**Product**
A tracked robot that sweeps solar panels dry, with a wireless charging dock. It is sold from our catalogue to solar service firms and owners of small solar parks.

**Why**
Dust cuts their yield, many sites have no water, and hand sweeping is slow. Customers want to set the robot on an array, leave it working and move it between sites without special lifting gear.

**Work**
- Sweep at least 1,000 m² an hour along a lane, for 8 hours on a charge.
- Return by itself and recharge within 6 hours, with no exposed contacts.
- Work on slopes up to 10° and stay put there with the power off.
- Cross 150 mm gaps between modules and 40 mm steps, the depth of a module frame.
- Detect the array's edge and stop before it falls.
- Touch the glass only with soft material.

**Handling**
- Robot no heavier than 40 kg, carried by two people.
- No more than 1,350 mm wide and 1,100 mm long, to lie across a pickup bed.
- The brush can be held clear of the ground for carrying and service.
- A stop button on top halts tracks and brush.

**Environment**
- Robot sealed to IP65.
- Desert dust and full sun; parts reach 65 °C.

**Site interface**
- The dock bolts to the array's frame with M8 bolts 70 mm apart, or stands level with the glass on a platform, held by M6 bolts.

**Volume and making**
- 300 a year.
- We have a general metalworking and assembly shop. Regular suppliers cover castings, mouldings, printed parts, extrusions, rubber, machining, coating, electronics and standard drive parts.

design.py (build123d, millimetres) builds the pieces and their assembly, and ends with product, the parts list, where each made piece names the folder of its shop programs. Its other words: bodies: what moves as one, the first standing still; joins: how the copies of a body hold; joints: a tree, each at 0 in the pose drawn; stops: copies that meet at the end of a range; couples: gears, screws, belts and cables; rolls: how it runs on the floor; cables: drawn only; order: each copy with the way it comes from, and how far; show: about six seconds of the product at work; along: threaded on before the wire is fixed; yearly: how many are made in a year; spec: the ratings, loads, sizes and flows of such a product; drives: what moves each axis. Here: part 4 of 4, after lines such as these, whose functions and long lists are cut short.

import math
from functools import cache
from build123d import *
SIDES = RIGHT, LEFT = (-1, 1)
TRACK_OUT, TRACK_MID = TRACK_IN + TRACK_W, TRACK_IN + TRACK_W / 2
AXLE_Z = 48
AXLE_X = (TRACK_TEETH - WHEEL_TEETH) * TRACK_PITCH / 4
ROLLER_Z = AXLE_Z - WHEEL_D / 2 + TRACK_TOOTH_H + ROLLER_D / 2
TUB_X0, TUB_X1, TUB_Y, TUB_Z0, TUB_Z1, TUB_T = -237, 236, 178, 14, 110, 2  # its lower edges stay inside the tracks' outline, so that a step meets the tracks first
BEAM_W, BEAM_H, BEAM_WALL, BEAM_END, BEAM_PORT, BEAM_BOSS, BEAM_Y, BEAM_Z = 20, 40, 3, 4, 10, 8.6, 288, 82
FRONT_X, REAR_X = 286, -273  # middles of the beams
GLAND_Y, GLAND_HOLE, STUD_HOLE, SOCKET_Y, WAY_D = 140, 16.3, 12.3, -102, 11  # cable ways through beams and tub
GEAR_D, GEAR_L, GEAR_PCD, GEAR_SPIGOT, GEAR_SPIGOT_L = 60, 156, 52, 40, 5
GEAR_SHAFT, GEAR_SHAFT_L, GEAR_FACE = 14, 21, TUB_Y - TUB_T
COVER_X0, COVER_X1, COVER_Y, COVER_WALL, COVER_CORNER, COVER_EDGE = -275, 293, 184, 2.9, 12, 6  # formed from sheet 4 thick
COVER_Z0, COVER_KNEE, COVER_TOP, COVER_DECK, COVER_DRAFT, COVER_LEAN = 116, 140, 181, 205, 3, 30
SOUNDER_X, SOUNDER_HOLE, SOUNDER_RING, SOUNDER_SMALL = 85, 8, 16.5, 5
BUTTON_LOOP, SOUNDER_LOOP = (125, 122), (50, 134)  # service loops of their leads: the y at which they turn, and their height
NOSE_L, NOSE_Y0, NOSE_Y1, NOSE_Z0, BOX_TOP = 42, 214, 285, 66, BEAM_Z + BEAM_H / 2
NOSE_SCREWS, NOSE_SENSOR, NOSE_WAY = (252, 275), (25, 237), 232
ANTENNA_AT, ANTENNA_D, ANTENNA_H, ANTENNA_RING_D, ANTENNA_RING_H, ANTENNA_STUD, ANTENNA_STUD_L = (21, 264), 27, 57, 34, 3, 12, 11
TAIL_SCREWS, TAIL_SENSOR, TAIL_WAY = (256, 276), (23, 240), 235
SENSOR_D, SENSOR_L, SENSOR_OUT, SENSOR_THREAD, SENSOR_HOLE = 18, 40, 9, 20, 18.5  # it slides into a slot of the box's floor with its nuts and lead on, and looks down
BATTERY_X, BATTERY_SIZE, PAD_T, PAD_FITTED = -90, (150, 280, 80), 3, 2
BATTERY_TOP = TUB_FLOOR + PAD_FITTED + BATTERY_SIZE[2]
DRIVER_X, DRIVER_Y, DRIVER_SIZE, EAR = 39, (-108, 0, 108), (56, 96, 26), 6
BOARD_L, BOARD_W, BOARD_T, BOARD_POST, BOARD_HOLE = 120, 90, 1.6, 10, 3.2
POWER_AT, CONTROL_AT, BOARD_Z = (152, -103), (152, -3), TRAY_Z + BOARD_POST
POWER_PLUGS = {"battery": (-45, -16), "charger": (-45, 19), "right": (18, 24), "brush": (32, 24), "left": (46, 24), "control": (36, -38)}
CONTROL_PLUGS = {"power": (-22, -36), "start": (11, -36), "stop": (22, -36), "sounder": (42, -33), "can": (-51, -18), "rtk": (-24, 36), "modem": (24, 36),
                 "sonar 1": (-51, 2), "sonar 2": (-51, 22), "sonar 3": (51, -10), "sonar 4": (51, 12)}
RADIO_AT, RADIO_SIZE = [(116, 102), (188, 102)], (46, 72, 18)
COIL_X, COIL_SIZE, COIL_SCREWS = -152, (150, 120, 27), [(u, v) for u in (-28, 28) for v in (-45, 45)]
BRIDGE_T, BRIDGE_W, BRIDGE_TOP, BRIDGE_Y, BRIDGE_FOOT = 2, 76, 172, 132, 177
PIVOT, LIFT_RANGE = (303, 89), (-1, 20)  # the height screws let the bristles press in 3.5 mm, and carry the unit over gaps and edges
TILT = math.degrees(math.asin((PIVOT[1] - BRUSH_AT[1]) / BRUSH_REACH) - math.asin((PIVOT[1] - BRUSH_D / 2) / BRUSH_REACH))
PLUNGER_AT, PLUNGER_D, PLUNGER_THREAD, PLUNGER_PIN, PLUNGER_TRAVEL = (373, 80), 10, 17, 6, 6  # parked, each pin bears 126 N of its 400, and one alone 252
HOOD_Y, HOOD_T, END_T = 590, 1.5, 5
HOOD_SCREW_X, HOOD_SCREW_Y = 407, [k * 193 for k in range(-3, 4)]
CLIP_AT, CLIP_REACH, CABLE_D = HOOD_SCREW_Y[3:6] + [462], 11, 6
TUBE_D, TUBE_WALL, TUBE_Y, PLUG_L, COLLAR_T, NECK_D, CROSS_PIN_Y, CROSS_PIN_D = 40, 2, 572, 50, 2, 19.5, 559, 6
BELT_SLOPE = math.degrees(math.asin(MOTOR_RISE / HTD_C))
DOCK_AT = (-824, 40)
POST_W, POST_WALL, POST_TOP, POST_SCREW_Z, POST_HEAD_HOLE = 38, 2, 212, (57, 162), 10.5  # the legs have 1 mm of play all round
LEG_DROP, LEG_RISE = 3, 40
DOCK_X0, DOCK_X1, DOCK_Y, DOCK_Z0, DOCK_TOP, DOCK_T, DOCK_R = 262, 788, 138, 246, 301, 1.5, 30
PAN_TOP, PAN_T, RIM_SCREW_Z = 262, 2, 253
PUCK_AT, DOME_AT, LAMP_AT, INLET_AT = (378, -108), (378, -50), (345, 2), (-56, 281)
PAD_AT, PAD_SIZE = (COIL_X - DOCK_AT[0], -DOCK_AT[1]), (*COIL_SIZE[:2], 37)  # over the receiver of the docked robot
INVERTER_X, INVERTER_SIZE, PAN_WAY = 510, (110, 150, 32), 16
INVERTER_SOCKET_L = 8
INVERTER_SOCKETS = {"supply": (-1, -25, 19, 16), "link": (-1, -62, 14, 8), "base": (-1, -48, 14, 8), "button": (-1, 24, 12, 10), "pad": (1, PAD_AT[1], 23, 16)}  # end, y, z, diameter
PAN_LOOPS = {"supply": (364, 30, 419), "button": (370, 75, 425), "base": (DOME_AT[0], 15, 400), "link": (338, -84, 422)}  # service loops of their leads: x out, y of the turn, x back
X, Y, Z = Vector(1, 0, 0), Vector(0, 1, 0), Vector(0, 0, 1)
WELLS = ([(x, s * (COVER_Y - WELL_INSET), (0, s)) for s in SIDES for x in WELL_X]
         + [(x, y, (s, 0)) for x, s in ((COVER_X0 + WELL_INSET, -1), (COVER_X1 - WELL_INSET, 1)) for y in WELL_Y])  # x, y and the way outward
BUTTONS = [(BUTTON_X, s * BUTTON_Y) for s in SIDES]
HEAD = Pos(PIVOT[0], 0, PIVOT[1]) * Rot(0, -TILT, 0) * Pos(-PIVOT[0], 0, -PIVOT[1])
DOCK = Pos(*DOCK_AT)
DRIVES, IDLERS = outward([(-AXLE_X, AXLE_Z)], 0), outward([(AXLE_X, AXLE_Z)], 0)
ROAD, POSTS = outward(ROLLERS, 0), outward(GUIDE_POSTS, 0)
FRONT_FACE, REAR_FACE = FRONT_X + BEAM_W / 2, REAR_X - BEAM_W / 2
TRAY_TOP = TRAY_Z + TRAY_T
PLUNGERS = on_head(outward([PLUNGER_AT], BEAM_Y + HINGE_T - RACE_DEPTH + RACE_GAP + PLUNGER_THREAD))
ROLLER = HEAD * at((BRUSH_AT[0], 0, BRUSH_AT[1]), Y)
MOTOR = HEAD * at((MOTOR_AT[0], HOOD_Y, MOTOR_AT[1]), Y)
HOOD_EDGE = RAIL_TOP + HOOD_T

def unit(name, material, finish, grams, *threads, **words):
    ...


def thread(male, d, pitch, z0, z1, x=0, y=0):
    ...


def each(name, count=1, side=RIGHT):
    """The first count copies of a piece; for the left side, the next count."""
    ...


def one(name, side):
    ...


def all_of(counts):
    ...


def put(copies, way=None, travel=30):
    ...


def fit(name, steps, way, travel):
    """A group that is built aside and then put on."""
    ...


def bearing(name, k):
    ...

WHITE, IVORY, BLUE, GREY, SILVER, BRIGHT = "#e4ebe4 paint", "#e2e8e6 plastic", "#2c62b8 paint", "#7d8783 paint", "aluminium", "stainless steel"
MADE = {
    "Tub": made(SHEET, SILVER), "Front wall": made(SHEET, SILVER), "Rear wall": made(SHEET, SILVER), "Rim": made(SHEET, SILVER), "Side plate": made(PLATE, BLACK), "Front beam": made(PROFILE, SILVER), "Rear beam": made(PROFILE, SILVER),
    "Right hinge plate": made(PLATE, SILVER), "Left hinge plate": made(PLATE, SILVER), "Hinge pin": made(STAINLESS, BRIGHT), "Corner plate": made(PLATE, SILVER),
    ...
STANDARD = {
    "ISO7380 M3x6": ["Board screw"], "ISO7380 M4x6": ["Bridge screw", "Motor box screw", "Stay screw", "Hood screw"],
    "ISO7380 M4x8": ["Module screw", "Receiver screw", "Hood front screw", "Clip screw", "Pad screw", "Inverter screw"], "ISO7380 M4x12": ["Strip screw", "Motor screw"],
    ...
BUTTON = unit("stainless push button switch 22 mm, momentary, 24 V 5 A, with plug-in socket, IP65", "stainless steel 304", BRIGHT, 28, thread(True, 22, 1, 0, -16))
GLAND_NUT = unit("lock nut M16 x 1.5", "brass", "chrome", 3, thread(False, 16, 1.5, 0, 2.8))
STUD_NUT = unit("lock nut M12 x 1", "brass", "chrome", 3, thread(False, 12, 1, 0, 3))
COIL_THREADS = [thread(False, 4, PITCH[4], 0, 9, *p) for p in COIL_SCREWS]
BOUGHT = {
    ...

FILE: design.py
    "Grommet": unit("slit grommet for an 11 mm hole in 3 mm, bore 8", "rubber", "black rubber", 0.5), "Dock grommet": unit("grommet for a 16 mm hole in 3 mm, bore 10", "rubber", "black rubber", 1.3),
    "Vent": unit("pressure equalising vent M16 x 1.5, IP67", "PA6", "black plastic", 3, thread(True, 16, 1.5, 0, -6)), "Gland nut": GLAND_NUT, "Inlet nut": GLAND_NUT,
    "Edge sensor": unit("ultrasonic sensor M18 x 1, 40 long, side lead with PH plug, 12 V 0.3 W, 20 to 250 mm, open collector, IP67", "PBT", "black plastic", 20, thread(True, SENSOR_D, 1, SENSOR_OUT, SENSOR_OUT - SENSOR_THREAD)),
    "RTK antenna": unit("helical GNSS antenna L1/L2, 5 V 0.2 W, M12 stud, lead with MMCX plug, IP67", "ASA", "black plastic", 30, thread(True, ANTENNA_STUD, 1, 0, -ANTENNA_STUD_L)),
    "Puck nut": STUD_NUT, "Antenna nut": STUD_NUT, "Sensor nut": unit("lock nut M18 x 1", "brass", "chrome", 4, thread(False, SENSOR_D, 1, 0, 3)),
    "Brush socket": unit("circular panel socket with potted lead, 3 poles of 16 A and 5 for signals, M12 x 1, IP67", "brass", "chrome", 12, thread(True, 12, 1, 0, -4), thread(True, 16, 1, 3, 8)),
    "Brush plug": unit("circular cable plug, 3 poles of 16 A and 5 for signals, IP67", "brass", "chrome", 28, thread(False, 16, 1, 3, 8)),
    "Cable clip": unit("nylon P-clip for 6 mm cable", "PA6", "light grey plastic", 1),
    "Battery": unit("lithium battery pack 22.2 V 60 Ah, 750 W, of 72 cells 21700, with protection board and thermistor", "PVC", "#24508f plastic", 6600),
    "Motor driver": unit("reversing brushless motor driver 24 V 15 A, CAN, with enable input, brake output and encoder input", "aluminium", "black paint", 160),
    "RTK receiver": unit("dual-antenna RTK receiver 5 V 1.5 W", "aluminium", "dark grey paint", 80),
    "Modem": unit("4G modem 12 V 2 W with built-in antenna", "ABS", "dark grey plastic", 70),
    "Charge receiver": unit("wireless charging receiver 25.2 V 12 A, coil on ferrite with rectifier", "PA6", "black plastic", 750, *COIL_THREADS),
    "Stop button": {**BUTTON, "bought": "stainless push button switch 22 mm, latching, two break contacts, 24 V 5 A, with plug-in socket, IP65"}, "Start button": BUTTON, "Dock button": BUTTON,
    "Button nut": unit("lock nut M22 x 1", "brass", "chrome", 4, thread(False, 22, 1, 0, 3)),
    "Sounder": unit("waterproof sounder 12 V 0.5 W, 52 mm", "ABS", "black plastic", 25),
    "Charge pad": unit("wireless charging transmitter coil 350 W on ferrite, potted", "PA6", "#e4ebe4 plastic", 900, *COIL_THREADS),
    "Charge inverter": unit("wireless charging inverter 48 V 350 W with fuse, RTK base and radio link, IP66", "aluminium", "black paint", 550),
    "Link antenna": unit("4G puck antenna 50 mm, M12 stud, IP67", "ASA", "black plastic", 45, thread(True, 12, 1, 0, -10)),
    "Base antenna": unit("GNSS dome antenna 62 mm, 5 V 0.2 W, M12 stud, IP67", "ASA", "black plastic", 70, thread(True, 12, 1, 0, -10)),
    "Dock inlet": unit("sealed power inlet with plug, 2 poles, 48 V 20 A, M16 x 1.5, IP67", "PA6", "black plastic", 35, thread(True, 16, 1.5, 0, -9)),
}
PIECES = {**{name: {"folder": name.lower().replace(" ", "_"), **piece} for name, piece in MADE.items()},
          **{name: {"bought": size, "finish": BRIGHT} for size, names in STANDARD.items() for name in names}, **BOUGHT}

HAND = {RIGHT: "right", LEFT: "left"}
NOSE, CROWN = X.rotate(Axis.Y, -TILT), Z.rotate(Axis.Y, -TILT)  # forward and up on the brush unit
ROAD_NAMES = [f"{HAND[s]} {end} roller" for s in SIDES for end in ("rear", "front")]
LANE = 500
BODIES, JOINTS, COUPLES, JOINS = {"chassis": []}, [], [], []


def hinge(name, base, point, **words):
    return {"name": name, "type": "hinge", "on": base, "moves": name, "at": [round(v, 3) for v in point], "axis": [0, 1, 0], **words}


for s in SIDES:
    drive, idler = f"{HAND[s]} track", f"{HAND[s]} idler"
    BODIES[drive] = [one(n, s) for n in ("Drive shaft", "Track motor shaft", "Wheel key", "Drive wheel", "End cap", "Cap screw")] + each("Hub bearing inner ring", 2, s) + each("Short spacer", 2, s)
    BODIES[idler] = [one("Idler wheel", s), one("Idler circlip", s)] + each("Idler bearing", 2, s)
    JOINTS += [hinge(drive, "chassis", (-AXLE_X, s * TRACK_MID, AXLE_Z)), hinge(idler, "chassis", (AXLE_X, s * TRACK_MID, AXLE_Z))]
    COUPLES.append({"follows": idler, "drive": drive, "between": [one("Idler wheel", s), one("Drive wheel", s)], "belt": one("Track belt", s)})
    JOINS += [[one("Idler axle", s), one("Tensioner slide", s), "press"], [one("Shaft seal", s), one("Hub", s), "press"], [one("Hinge bush", s), f"{HAND[s].title()} arm-1", "press"]]
    JOINS += [[one("Hinge pin", s), f"{HAND[s].title()} hinge plate-1", "press"], *[[ring, one("Idler wheel", s), "press"] for ring in each("Idler bearing", 2, s)]]
    for box, inserts in (("antenna box", each("Box insert", 2, s)), ("sensor box", each("Box insert", 8)[5 + s:7 + s])):
        JOINS += [[insert, f"{HAND[s].title()} {box}-1", "press"] for insert in inserts]  # knurled, and melted in
for k, (name, place) in enumerate(zip(ROAD_NAMES, ROAD)):
    s = SIDES[k // 2]
    BODIES[name] = [f"Road roller-{k + 1}", *each("Roller bearing", 8)[2 * k:2 * k + 2]]
    JOINTS.append(hinge(name, "chassis", (place.position.X, s * TRACK_MID, ROLLER_Z)))
    COUPLES.append({"follows": name, "drive": f"{HAND[s]} track", "between": [BODIES[name][0], one("Drive wheel", s)], "belt": one("Track belt", s)})
    JOINS += [[ring, BODIES[name][0], "press"] for ring in BODIES[name][1:]]
HEAD_PIECES = {"Right arm": 1, "Left arm": 1, "Hinge bush": 2, "Stop block": 2, "Block screw": 4, "Height screw": 2, "Height nut": 2, "Plunger": 2, "Plunger nut": 2, "Blanking screw": 1,
               "Rear rail": 1, "Front rail": 1, "Arm screw": 4, "Brush handle screw": 2, "Right end plate": 1, "Left end plate": 1, "End plate screw": 6, "Bearing housing": 2,
               "Housing screw": 4, "Brush bearing": 2, "Brush motor": 1, "Motor screw": 4, "Brush belt": 1, "Belt guard": 1, "Guard screw": 2, "Motor box": 1, "Motor box screw": 2,
               "Rear squeegee": 1, "Front squeegee": 1, "Clamp strip": 2, "Strip screw": 12, "Hood stay": 3, "Stay nut": 3, "Stay screw": 3, "Hood": 1, "Hood screw": 7,
               "Hood front screw": 7, "Cable clip": 4, "Clip screw": 4}
BODIES["brush lift"] = ["Handle-3", *all_of(HEAD_PIECES)]
BODIES["dock"] = all_of({"Dock base": 1, "Post plate": 1, "Outer post": 2, "Middle post": 1, "Nut bar": 2, "Post clamp screw": 4})
BODIES["dock head"] = ["Button nut-3", *all_of({
    "Dock leg": 3, "Dock elbow": 3, "Dock arm": 3, "Head top": 1, "Head band": 1, "Head wall": 2, "Head pan": 1, "Pan screw": 13, "Charge pad": 1, "Pad screw": 4,
    "Charge inverter": 1, "Inverter nut": 2, "Inverter screw": 2, "Link antenna": 1, "Base antenna": 1, "Puck nut": 2, "Dock button": 1, "Dock inlet": 1, "Inlet nut": 1, "Dock grommet": 1})]
BODIES["brush"] = ["Roller tube-1", "Bristle sleeve-1", "Idle stub-1", "Drive stub-1", "Short spacer-9", "Roller pulley-1", "Pulley screw-2", *each("Spring pin", 2), *each("Brush bearing inner ring", 2)]
BODIES["brush motor"] = ["Brush motor shaft-1", "Motor pulley-1", "Pulley screw-1"]
JOINTS += [hinge("brush lift", "chassis", (PIVOT[0], 0, PIVOT[1]), axis=[0, -1, 0], range=list(LIFT_RANGE), holds_by="load"),  # it floats on its bristles over the height screws, and is lifted by its handle
           hinge("brush", "brush lift", ROLLER.position), hinge("brush motor", "brush lift", MOTOR.position),
           {"name": "undock", "type": "slide", "on": "chassis", "moves": "dock", "at": [*DOCK_AT, 0], "axis": [-1, 0, 0], "range": [0, LANE], "loose": True},
           {"name": "dock height", "type": "slide", "on": "dock", "moves": "dock head", "at": [*DOCK_AT, POST_TOP], "axis": [0, 0, 1], "range": [-LEG_DROP, LEG_RISE],
            "holds_by": ["Nut bar-1", "Dock leg-1"]}]
for s, place in zip(SIDES, PLUNGERS):  # they rest drawn back; turned, they drop into the hinge plates and hold the brush raised for carrying, storage and service
    name = f"{HAND[s]} plunger"
    BODIES[name] = [one("Plunger knob", s)]
    JOINTS.append({"name": name, "type": "slide", "on": "brush lift", "moves": name, "at": [round(v, 3) for v in place.position], "axis": [0, -s, 0], "range": [0, PLUNGER_TRAVEL],
                   "after": {"brush lift": LIFT_RANGE[1]}, "holds_by": [one("Plunger knob", s), one("Plunger", s)]})
COUPLES.append({"follows": "brush motor", "drive": "brush", "between": ["Motor pulley-1", "Roller pulley-1"], "belt": "Brush belt-1"})
JOINS += [*[[wall, piece, "weld"] for wall in ("Front wall-1", "Rear wall-1") for piece in ("Tub-1", "Rim-1")], ["Rim-1", "Tub-1", "weld"],  # TIG, unbroken
          *[[plate, "Tub-1", "glue"] for plate in each("Side plate", 2)],  # screwed on a bed of sealant, as the hubs are to the plates
          ["Gasket-1", "Rim-1", "glue"], ["Battery pad-1", "Tub-1", "glue"],  # self-adhesive
          *[[copy, "Cover-1", "glue"] for copy in ["Sounder-1", *each("Cover boss", 12)]],  # methacrylate, over the whole flange
          *[[copy, "Tub-1", "weld"] for copy in each("Strap stud", 4) + each("Tray stud", 4)],  # by capacitor discharge
          # Self-clinching standoffs and nuts lock in the sheet by their knurl and undercut
          *[[copy, "Tray-1", "press"] for copy in each("Board standoff", 12) + each("Module nut", 10)],
          *[[*pair, "press"] for pair in zip(each("Stay nut", 3), each("Hood stay", 3))], *[[copy, "Head pan-1", "press"] for copy in each("Inverter nut", 2)],
          ["Brush bearing inner ring-1", "Idle stub-1", "glue"],  # with retaining compound
          ["Idle stub-1", "Roller tube-1", "glue"], ["Drive stub-1", "Roller tube-1", "glue"],  # toughened epoxy, cured between centres
          ["Spring pin-1", "Idle stub-1", "press"], ["Spring pin-2", "Drive stub-1", "press"],  # they are larger than their holes when free, and are drawn as fitted
          *[[copy, "Post plate-1", "weld"] for copy in ["Dock base-1", "Middle post-1", *each("Outer post", 2)]],
          *[[f"{tube}-{k}", f"Dock elbow-{k}", "weld"] for tube in ("Dock leg", "Dock arm") for k in (1, 2, 3)],
          *[[arm, wall, "weld"] for arm in each("Dock arm", 3) for wall in each("Head wall", 2)], *[[copy, "Head top-1", "weld"] for copy in ["Head band-1", *each("Head wall", 2)]]]


def box_steps(box, k, face):
    """A corner box with its inserts and sensor k; face is the way that it opens. The nuts go on the sensor from its face, away from the lead."""
    sensor = [put(f"Edge sensor-{k}"), put(f"Sensor nut-{2 * k - 1}", -Z), put(f"Sensor nut-{2 * k}", -Z)]
    return [put(box), put(each("Box insert", 8)[2 * k - 2:2 * k], face, 10), *fit(f"sensor {k}", sensor, face, 40)]


def beam_steps():
    grommets = each("Grommet", 9)
    steps = {True: [put("Front beam-1"), put(["Brush socket-1", *grommets[:2]], X), put(grommets[2:5], -X)], False: [put("Rear beam-1"), put(grommets[5:7], -X), put(grommets[7:], X)]}
    for k, s in enumerate(SIDES, 1):
        hand = HAND[s].title()
        steps[True] += fit(f"{HAND[s]} antenna box", box_steps(f"{hand} antenna box-1", k, -X) + [put(one("Antenna nut", s), -X, 40), put(one("RTK antenna", s), Z)], X, 20) + [put(each("Box screw", 2, s), -X)]
        steps[True] += fit(f"{HAND[s]} hinge plate", [put(f"{hand} hinge plate-1"), put(one("Hinge pin", s), -s * Y), put(one("Stop peg", s), s * Y), put(one("Peg screw", s), -s * Y)], s * Y, 20) + [put(each("Hinge plate screw", 2, s), s * Y)]
        steps[False] += fit(f"{HAND[s]} sensor box", box_steps(f"{hand} sensor box-1", k + 2, X), -X, 20) + [put(each("Box screw", 8)[5 + s:7 + s], X)]
        steps[False] += [put(one("Corner plate", s), s * Y), put(each("Corner plate screw", 2, s), s * Y)]
    return fit("front beam", steps[True], X, 40) + [put(each("Beam screw", 4), X, 40)] + fit("rear beam", steps[False], -X, 40) + [put(each("Beam screw", 8)[4:], -X, 40)]


def track_steps(s):
    out, first, hand = s * Y, 2 + s, HAND[s]
    spacers, idler_spacers = each("Short spacer", 2, s), each("Short spacer", 8)[5 + s:7 + s]
    hub = [put(one("Hub", s)), put(one("Shaft seal", s), -out), put(bearing("Hub bearing", first), out, 40), put(one("Drive shaft", s), -out, 100), put(spacers[0], out, 70),
           put(bearing("Hub bearing", first + 1), out, 70), put(one("Hub circlip", s), out, 60)]
    slide = [put(one("Tensioner slide", s)), put(one("Idler axle", s), -out, 100), put(one("Jack nut", s), -X), put(one("Jack screw", s), -X)]
    idler = [put(one("Idler wheel", s)), put(bearing("Idler bearing", first + 1), -out, 80), put(one("Long spacer", s), -out, 80), put(bearing("Idler bearing", first), -out), put(one("Idler circlip", s), -out)]
    steps = [{"put": [one("Track motor", s), one("Track motor shaft", s)], "path": [list(-33 * out), [5, 0, 0], [0, 0, 110]]}, *fit(f"{hand} hub", hub, out, 30), put(each("Hub screw", 4, s), out),
             put(spacers[1], out, 50), put(one("Wheel key", s), DRIVES[s > 0].x_axis.direction, 10), put(one("Drive wheel", s), out, 80), put(one("End cap", s), out), put(one("Cap screw", s), out),
             put(one("Jack abutment", s), out), *fit(f"{hand} tensioner", slide, out, 30), put(each("Slide washer", 2, s), out), put(each("Slide screw", 2, s), out), put(idler_spacers[0], out, 80),
             *fit(f"{hand} idler", idler, out, 80), put(idler_spacers[1], out), put(each("End cap", 4)[2 + (s > 0)], out), put(each("Cap screw", 4)[2 + (s > 0)], out),
             put(each("Roller axle", 2, s), out), put(each("Axle screw", 2, s), -out)]
    for k in (first, first + 1):
        steps += fit(ROAD_NAMES[k - 1], [put(f"Road roller-{k}"), put(bearing("Roller bearing", 2 * k - 1), -out), put(bearing("Roller bearing", 2 * k), out)], out, 80)
    fender = [put(f"{hand.title()} fender-1"), put(one("Handle", s), Z), put(each("Handle screw", 2, s), -Z)]
    return steps + [put(each("Roller washer", 2, s), out), put(each("Roller screw", 2, s), out), put(each("Guide post", 2, s), out), put(each("Post screw", 2, s), -out, 45),
                    put(one("Guide rail", s), out), put(each("Guide screw", 2, s), out), *fit(f"{hand} fender", fender, out, 100), put(each("Fender screw", 5, s), out),
                    put(one("Track belt", s), out, 90)]  # over the wheels with the tensioner run back, which is then jacked forward and clamped


def inside_steps():
    tray = [put("Tray-1"), put(each("Board standoff", 12) + each("Module nut", 10), -Z), put(["Power board-1", "Control board-1", "RTK receiver-1", "Modem-1", *each("Motor driver", 3)], Z),
            put(each("Board screw", 12) + each("Module screw", 10), Z)]
    bosses = [{"put": [boss], "path": [list(-10 * Vector(way)), list(-70 * Z)]} for boss, (_, _, way) in zip(each("Cover boss", 12), WELLS)]  # each is pressed outward into the skirt's knee
    cover = [put("Cover-1"), *bosses, put("Sounder-1", -Z, 70), put(["Stop button-1", "Start button-1"], Z, 40), put(each("Button nut", 2), -Z, 40)]
    return [put(each("Tray spacer", 4), Z), *fit("tray", tray, Z, 110), put(each("Tray nut", 4), Z), put("Battery pad-1", Z, 110), put("Battery-1", Z, 110), put("Battery strap-1", Z, 110),
            put(each("Strap washer", 4), Z), put(each("Strap nut", 4), Z),
            *fit("receiver", [put("Coil bridge-1"), put("Charge receiver-1", Z), put(each("Receiver screw", 4), -Z)], Z, 30), put(each("Bridge screw", 4), Z),
            put("Gasket-1", Z, 100), *fit("cover", cover, Z, 100), put(each("Cover screw", 12), Z, 70)]


def brush_steps():
    steps = []
    for s in SIDES:
        arm = [put(f"{HAND[s].title()} arm-1"), put(one("Hinge bush", s), -s * Y), put(one("Plunger nut", s), s * Y), put([one("Plunger", s), one("Plunger knob", s)], s * Y),
               put(one("Stop block", s), CROWN), put(each("Block screw", 2, s), -s * Y), put(one("Height nut", s), -CROWN, 10), put(one("Height screw", s), -CROWN, 40)]
        steps += fit(f"{HAND[s]} arm", arm, s * Y, 30) + [put(one("Hinge washer", s), s * Y), put(one("Hinge clip", s), -X, 16)]
    roller = [put("Roller tube-1"), put("Bristle sleeve-1", Y, 2 * TUBE_Y), put("Idle stub-1", -Y, PLUG_L + 5), put("Drive stub-1", Y, PLUG_L + 5), put(each("Spring pin", 2), NOSE, 55)]
    housings = {s: [put(one("Bearing housing", s)), put(bearing("Brush bearing", 1 + (s > 0)), Y)] for s in SIDES}
    drive = [put("Left end plate-1"), *fit("left housing", housings[LEFT], -Y, 20), put(each("Housing screw", 2, LEFT), -Y), put(["Brush motor-1", "Brush motor shaft-1"], -Y), put(each("Motor screw", 4), Y)]
    small, large = ([put(f"{name} pulley-1"), put(f"Pulley screw-{k}", CROWN)] for k, name in enumerate(("Motor", "Roller"), 1))
    pulleys = [put("Brush belt-1"), {"group": "small pulley", "steps": small}, {"put": ["@small pulley"], "path": [list(80 * NOSE.rotate(Axis.Y, BELT_SLOPE)), list(25 * Y)]}, *fit("large pulley", large, Y, 25)]
    head = [put("Rear rail-1"), put(["Handle-3", "Blanking screw-1"], -NOSE), put(each("Brush handle screw", 2), NOSE, 40), put("Rear squeegee-1", NOSE), put("Clamp strip-1", NOSE), put(each("Strip screw", 6), NOSE),
            *fit("brush drive", drive, Y, 110), put(each("End plate screw", 3, LEFT)[:2], Y),
            *fit("front rail", [put("Front rail-1"), put("Front squeegee-1", -NOSE), put("Clamp strip-2", -NOSE), put(each("Strip screw", 12)[6:], -NOSE)], NOSE, 30), put("End plate screw-6", Y),
            *fit("roller", roller, -Y, 40), put("Right end plate-1", -Y), put(each("End plate screw", 3), -Y), *fit("right housing", housings[RIGHT], -Y, 20), put(each("Housing screw", 2), -Y),
            put("Short spacer-9", Y), *fit("pulleys", pulleys, Y, 30), put("Belt guard-1", Y), put(each("Guard screw", 2), Y),
            put("Motor box-1", -NOSE, 90), put(each("Motor box screw", 2), -CROWN)]
    for k in (1, 2, 3):
        head += fit(f"stay {k}", [put(f"Hood stay-{k}"), put(f"Stay nut-{k}", -CROWN)], CROWN, 30)
    head += [put(each("Stay screw", 3), CROWN), put("Hood-1", CROWN, 100), put(each("Hood screw", 7), CROWN), put(each("Hood front screw", 7), NOSE), put(each("Cable clip", 4), CROWN), put(each("Clip screw", 4), CROWN)]
    return steps + fit("brush unit", head, NOSE, 80) + [put(each("Arm screw", 4), -NOSE, 22), put("Brush plug-1", X, 10)]


def dock_steps():
    pan = [put("Head pan-1"), put(each("Inverter nut", 2), -Z), put("Charge pad-1", -Z), put(each("Pad screw", 4), Z), put("Charge inverter-1", Z), put(each("Inverter screw", 2), Z)]
    weldment = [put("Head wall-1"), put(each("Dock arm", 3), Z, 40), put("Head wall-2", -Z, 40), put(each("Dock elbow", 3), -X), put(each("Dock leg", 3), -Z), put("Head top-1", Z), put("Head band-1", -Z, 60)]
    head = [{"group": "welded head", "steps": weldment}, put("@welded head"), put("Dock grommet-1", X, 10),
            put(["Link antenna-1", "Base antenna-1", "Dock button-1"], Z, 40), put([*each("Puck nut", 2), "Button nut-3"], -Z, 40), put("Dock inlet-1", -X), put("Inlet nut-1", X, 10),
            *fit("pan", pan, -Z, 60), put(each("Pan screw", 5), -Y), put(each("Pan screw", 10)[5:], Y), put(each("Pan screw", 13)[10:], X)]
    return [put("Dock base-1"), put("Post plate-1", -X), put([*each("Outer post", 2), "Middle post-1"], Z), put(each("Nut bar", 2), Z, 215), *fit("dock head", head, Z, 230),
            *[put(each("Post clamp screw", 2, s), s * Y) for s in SIDES]]


ORDER = [{"group": "welded tub", "steps": [put("Tub-1"), put(each("Strap stud", 4) + each("Tray stud", 4), Z), put("Front wall-1", X), put("Rear wall-1", -X), put("Rim-1", Z)]},
         put("@welded tub"), put([*each("Twin gland", 2), "Brush gland-1"], X), put(each("Gland nut", 3), -X, 10),
         put([*each("Rear gland", 2), "Vent-1"], -X), put([*each("Rear gland nut", 2), "Gland nut-4"], X, 10),
         *[step for s in SIDES for step in (put(one("Side plate", s), s * Y), put(each("Tub screw", 2, s), -s * Y))],
         *beam_steps(), *track_steps(RIGHT), *track_steps(LEFT), *inside_steps(), *brush_steps(), *fit("dock", dock_steps(), -X, 300)]


def run(d, corners, body="chassis", place=Location()):
    """Points and directions along straight runs between corners, which are rounded at 3.3 diameters."""
    line = [(place * Pos(*p)).position for p in corners]
    ways = [(b - a).normalized() for a, b in zip(line, line[1:])]
    stops = [(line[0], ways[0])]
    for corner, a, b in zip(line[1:], ways, ways[1:]):
        back = 3.3 * d * math.tan(math.radians(a.get_angle(b)) / 2)
        stops += [(corner - a * back, a), (corner + b * back, b)]
    return [[body, [round(v, 2) for v in p], [round(v, 3) for v in way]] for p, way in stops + [(line[-1], ways[-1])]]


def cable(d, corners, finish="black rubber", **words):
    return {"d": d, "finish": finish, "through": run(d, corners, **words)}


def arch(a, b, height):
    """From one upright plug to another."""
    return [a, (*a[:2], height), (*b[:2], height), b]


def from_cover(start, end, y, z):
    """Down from the cover to an upright plug, through a service loop."""
    return [start, (*start[:2], z), (start[0], y, z), (end[0], y, z), (*end[:2], z), end]


def plug(name):
    board, (x, y) = (POWER_AT, POWER_PLUGS[name]) if name in POWER_PLUGS else (CONTROL_AT, CONTROL_PLUGS[name])
    return board[0] + x, board[1] + y, BOARD_Z + BOARD_T


def driver(k, x, y):
    return DRIVER_X + x, DRIVER_Y[k] + y, TRAY_TOP + DRIVER_SIZE[2] + 4


def radio(k, x, y):
    return RADIO_AT[k][0] + x, RADIO_AT[k][1] + y, TRAY_TOP + RADIO_SIZE[2] + 4


def inverter(name):
    """The mouth of one of its sockets."""
    end, y, z, _ = INVERTER_SOCKETS[name]
    return INVERTER_X + end * (INVERTER_SIZE[0] / 2 + INVERTER_SOCKET_L), y, PAN_TOP + z


def to_inverter(start, name):
    """From a fitting of the dock's head to a socket, through a service loop at the socket's height."""
    (out, turn, back), (x, y, z) = PAN_LOOPS[name], inverter(name)
    return list(dict.fromkeys([start, (*start[:2], z), (out, start[1], z), (out, turn, z), (back, turn, z), (back, y, z), (x, y, z)]))


def from_front(s, z, end):
    """Along the front beam, through its gland and down to end."""
    return [(FRONT_X - 1, s * NOSE_WAY, z), (FRONT_X + 1, s * GLAND_Y, z), (TUB_X1 - 18, s * GLAND_Y, z), (*end[:2], z), end]


def from_rear(s, end):
    """From a rear sensor along the rear beam, through its gland, over the battery and down to end."""
    over = BATTERY_TOP + 9
    return [(REAR_FACE - TAIL_SENSOR[0] + SENSOR_SIDE, s * TAIL_WAY, BEAM_Z), (REAR_X, s * TAIL_WAY, BEAM_Z), (REAR_X, s * GLAND_Y, BEAM_Z), (TUB_X0 + 18, s * GLAND_Y, BEAM_Z),
            (-AXLE_X + 10, s * 90, over), (0, s * 90, over), (*end[:2], over), end]


SENSOR_SIDE = math.sqrt((SENSOR_D / 2) ** 2 - (NOSE_SENSOR[1] - NOSE_WAY) ** 2)  # from a sensor's axis to where its lead leaves it
CLIP_LINE = (HOOD_SCREW_X - CLIP_REACH, HOOD_EDGE + CABLE_D / 2 + 1.6)

# Battery rail: 22.2 V (25.2 charged), 34 A at most, from the pack by 2 x 4 mm2 to the power board and its 30 A fuse.
# Charge rail: 25.2 V, 12 A, from the receiver by 2 x 2.5 mm2 through a 15 A fuse to the battery rail.
# Drive rail: the battery rail behind the 30 A relay; 2 x 1.5 mm2 to each of the three 15 A drivers. It is charged through 22 ohms first, and the relay closes once it has risen.
#   Right and left driver: a track motor each (7 A peak), with its Hall sensors, encoder and 0.3 A brake, in one hybrid cable. The brakes close when the rail is off.
#   Middle driver: the brush motor (14 A peak) and its Hall sensors, through gland, front beam, socket and the cable along the hood.
#   At a step its current limit trips; the driver then turns the roller with the travel, so that it climbs, and reverses again on top.
# Logic rail: 2 A fuse and a latched switch. Start turns it on and the processor holds it; a long press on Start, or a low battery, turns it off, and nothing then draws on the pack.
# 12 V rail: 1 A from the power board's converter to the control board, for four edge sensors, sounder, modem and the drive relay.
# 5 V rail: 1 A, likewise, for the RTK receiver with its two antennas, the stop relay, and the 3.3 V regulator of processor, inertial sensor and CAN transceiver.
# Stop: one of its two closed contacts feeds a self-holding relay that only Start sets. The other, in series with that relay, feeds the drive relay's coil, the precharge
#   and, by the fourth core of the CAN cable, each driver's enable input, so no one welded contact defeats it. The processor reads both this line and the drive rail.
# The edge sensors go to inputs of the control board; one CAN cable runs from it to the middle driver, and one from there to each of the other two.
# Sensor and antenna leads are drawn through the open-ended beams with their plugs on (PH 7.8 x 4.5, MMCX 3.5; holes and gland bores 11), and the slit grommets and seals
#   then close round them. The crimped contacts of the brush socket's lead click into their housing inside the tub.
# Dock: 48 V, 8 A from the inlet to the fused inverter, which feeds the pad, the button and both antennas.
# The leads to the robot's cover and to the dock's pan have service loops, so that a hand reaches their plugs with the cover raised or the pan lowered.
CABLES = [
    cable(8, arch((BATTERY_X + 55, -115, BATTERY_TOP + 6), plug("battery"), 134), "red rubber"),
    cable(7, arch((COIL_X, 0, BRIDGE_TOP), plug("charger"), 140), "red rubber"),
    *[cable(5, arch(plug(name), driver(k, 14, 30), 84 + 7 * k), "red rubber") for k, name in enumerate(("right", "brush", "left"))],
    *[cable(7, arch((-AXLE_X, s * (GEAR_FACE - 126), AXLE_Z + GEAR_D / 2 + 1), driver(1 + s, -14, -s * 28), 120)) for s in SIDES],
    cable(7, [driver(1, -14, -28), (DRIVER_X - 14, -28, 112), (120, -60, 112), (TUB_X1 - 30, SOCKET_Y, BEAM_Z), (FRONT_FACE - 4, SOCKET_Y, BEAM_Z)]),
    {"d": CABLE_D, "finish": "black rubber", "through": [
        ["chassis", [FRONT_FACE + 25, SOCKET_Y, BEAM_Z], [1, 0, 0]], ["chassis", [349, -136, BEAM_Z], [0.45, -1, 0]],
        *run(CABLE_D, [(376, -172, CLIP_LINE[1]), (CLIP_LINE[0], -172, CLIP_LINE[1]), (CLIP_LINE[0], HOOD_Y - 78, CLIP_LINE[1])], "brush lift", HEAD)]},
    cable(3, arch(plug("can"), driver(1, 14, -10), 70), "grey rubber"),
    *[cable(3, arch(driver(1, 0, s * 34), driver(1 + s, 0, -s * 10), 70), "grey rubber") for s in SIDES],
    cable(4, arch(plug("control"), plug("power"), 66), "grey rubber"),
    *[cable(3.5, from_cover((*p, COVER_TOP - 32), plug(name), s * BUTTON_LOOP[0], BUTTON_LOOP[1]), "grey rubber") for s, p, name in zip(SIDES, BUTTONS, ("stop", "start"))],
    cable(2.5, from_cover((SOUNDER_X, 0, COVER_TOP - COVER_WALL - 15), plug("sounder"), *SOUNDER_LOOP), "grey rubber"),
    *[cable(3, arch(plug(name), radio(k, 0, -22), 64), "grey rubber") for k, name in enumerate(("rtk", "modem"))],
    *[cable(3, [(FRONT_FACE + NOSE_SENSOR[0] - SENSOR_SIDE, s * NOSE_WAY, BEAM_Z - 1.8)] + from_front(s, BEAM_Z - 1.8, plug(name)))
      for s, name in zip(SIDES, ("sonar 3", "sonar 4"))],
    *[cable(3, from_rear(s, plug(name))) for s, name in zip(SIDES, ("sonar 1", "sonar 2"))],
    *[cable(2.5, [(FRONT_FACE + ANTENNA_AT[0], s * ANTENNA_AT[1], BOX_TOP + ANTENNA_RING_H - ANTENNA_STUD_L - 1.3),
                  (FRONT_FACE + ANTENNA_AT[0], s * (NOSE_WAY + 14), BEAM_Z + 10), (FRONT_FACE + 7, s * NOSE_WAY, BEAM_Z + 1.8)]
            + from_front(s, BEAM_Z + 1.8, radio(0, s * 9, 20))) for s in SIDES],
    cable(8, to_inverter((DOCK_X0 + 9, *INLET_AT), "supply"), body="dock head", place=DOCK),
    cable(7, [inverter("pad"), (*PAD_AT, inverter("pad")[2]), (*PAD_AT, PAN_TOP - PAN_T)], body="dock head", place=DOCK),
    *[cable(2.5, to_inverter((*p, DOCK_TOP - 10), name), body="dock head", place=DOCK) for p, name in ((PUCK_AT, "link"), (DOME_AT, "base"))],
    cable(3.5, to_inverter((LAMP_AT[0] + 10, LAMP_AT[1], inverter("button")[2]), "button"), body="dock head", place=DOCK),
]

product = {
    "name": "Tracked solar panel cleaning robot with wireless charging dock", "yearly": 300,
    "pieces": PIECES, "bodies": BODIES, "joins": JOINS, "joints": JOINTS, "couples": COUPLES,
    "stops": [{"joint": "brush lift", "at": LIFT_RANGE[0], "between": ["Height screw-1", "Stop peg-1"]}, {"joint": "brush lift", "at": LIFT_RANGE[1], "between": ["Plunger-1", "Right hinge plate-1"]},
              {"joint": "dock height", "at": -LEG_DROP, "between": ["Dock leg-1", "Post plate-1"]}, {"joint": "dock height", "at": LEG_RISE, "between": ["Dock leg-1", "Post clamp screw-1"]}],
    # The tracks run at 75 r/min x 20 teeth x 12.7 mm = 0.32 m/s, which sweeps 1250 m2 an hour, and pull 160 N each; the brush turns at 300 r/min.
    "drives": [*[{"joint": f"{HAND[s]} track", "by": [one("Track motor", s), one("Track motor shaft", s)], "rated": 6.5, "peak": 13, "speed": 450, "brake": True} for s in SIDES],
               {"joint": "brush", "by": ["Brush motor-1", "Brush motor shaft-1"], "rated": 3.3, "peak": 6.6, "speed": 1800}],
    "rolls": {"along": [1, 0, 0], "wheels": [[f"{HAND[s]} {end}", one(wheel, s)] for s in SIDES for end, wheel in (("track", "Drive wheel"), ("idler", "Idler wheel"))]},
    "cables": CABLES, "order": ORDER,
    "show": [{"move": {"roll": LANE, "undock": LANE, "brush": -1800}, "seconds": 2.5, "steady": True}, {"move": {"roll": 0, "undock": 0}, "seconds": 2.2, "steady": True},
             {"move": {"brush lift": LIFT_RANGE[1]}, "seconds": 1}, {"move": {f"{HAND[s]} plunger": PLUNGER_TRAVEL for s in SIDES}, "seconds": 0.4}],
    "spec": {"grams": 44000, "volts": 22.2, "watts": 139, "ip": 65, "run_hours": 8},  # robot 34 kg, dock 10 kg; watts is the mean draw
}
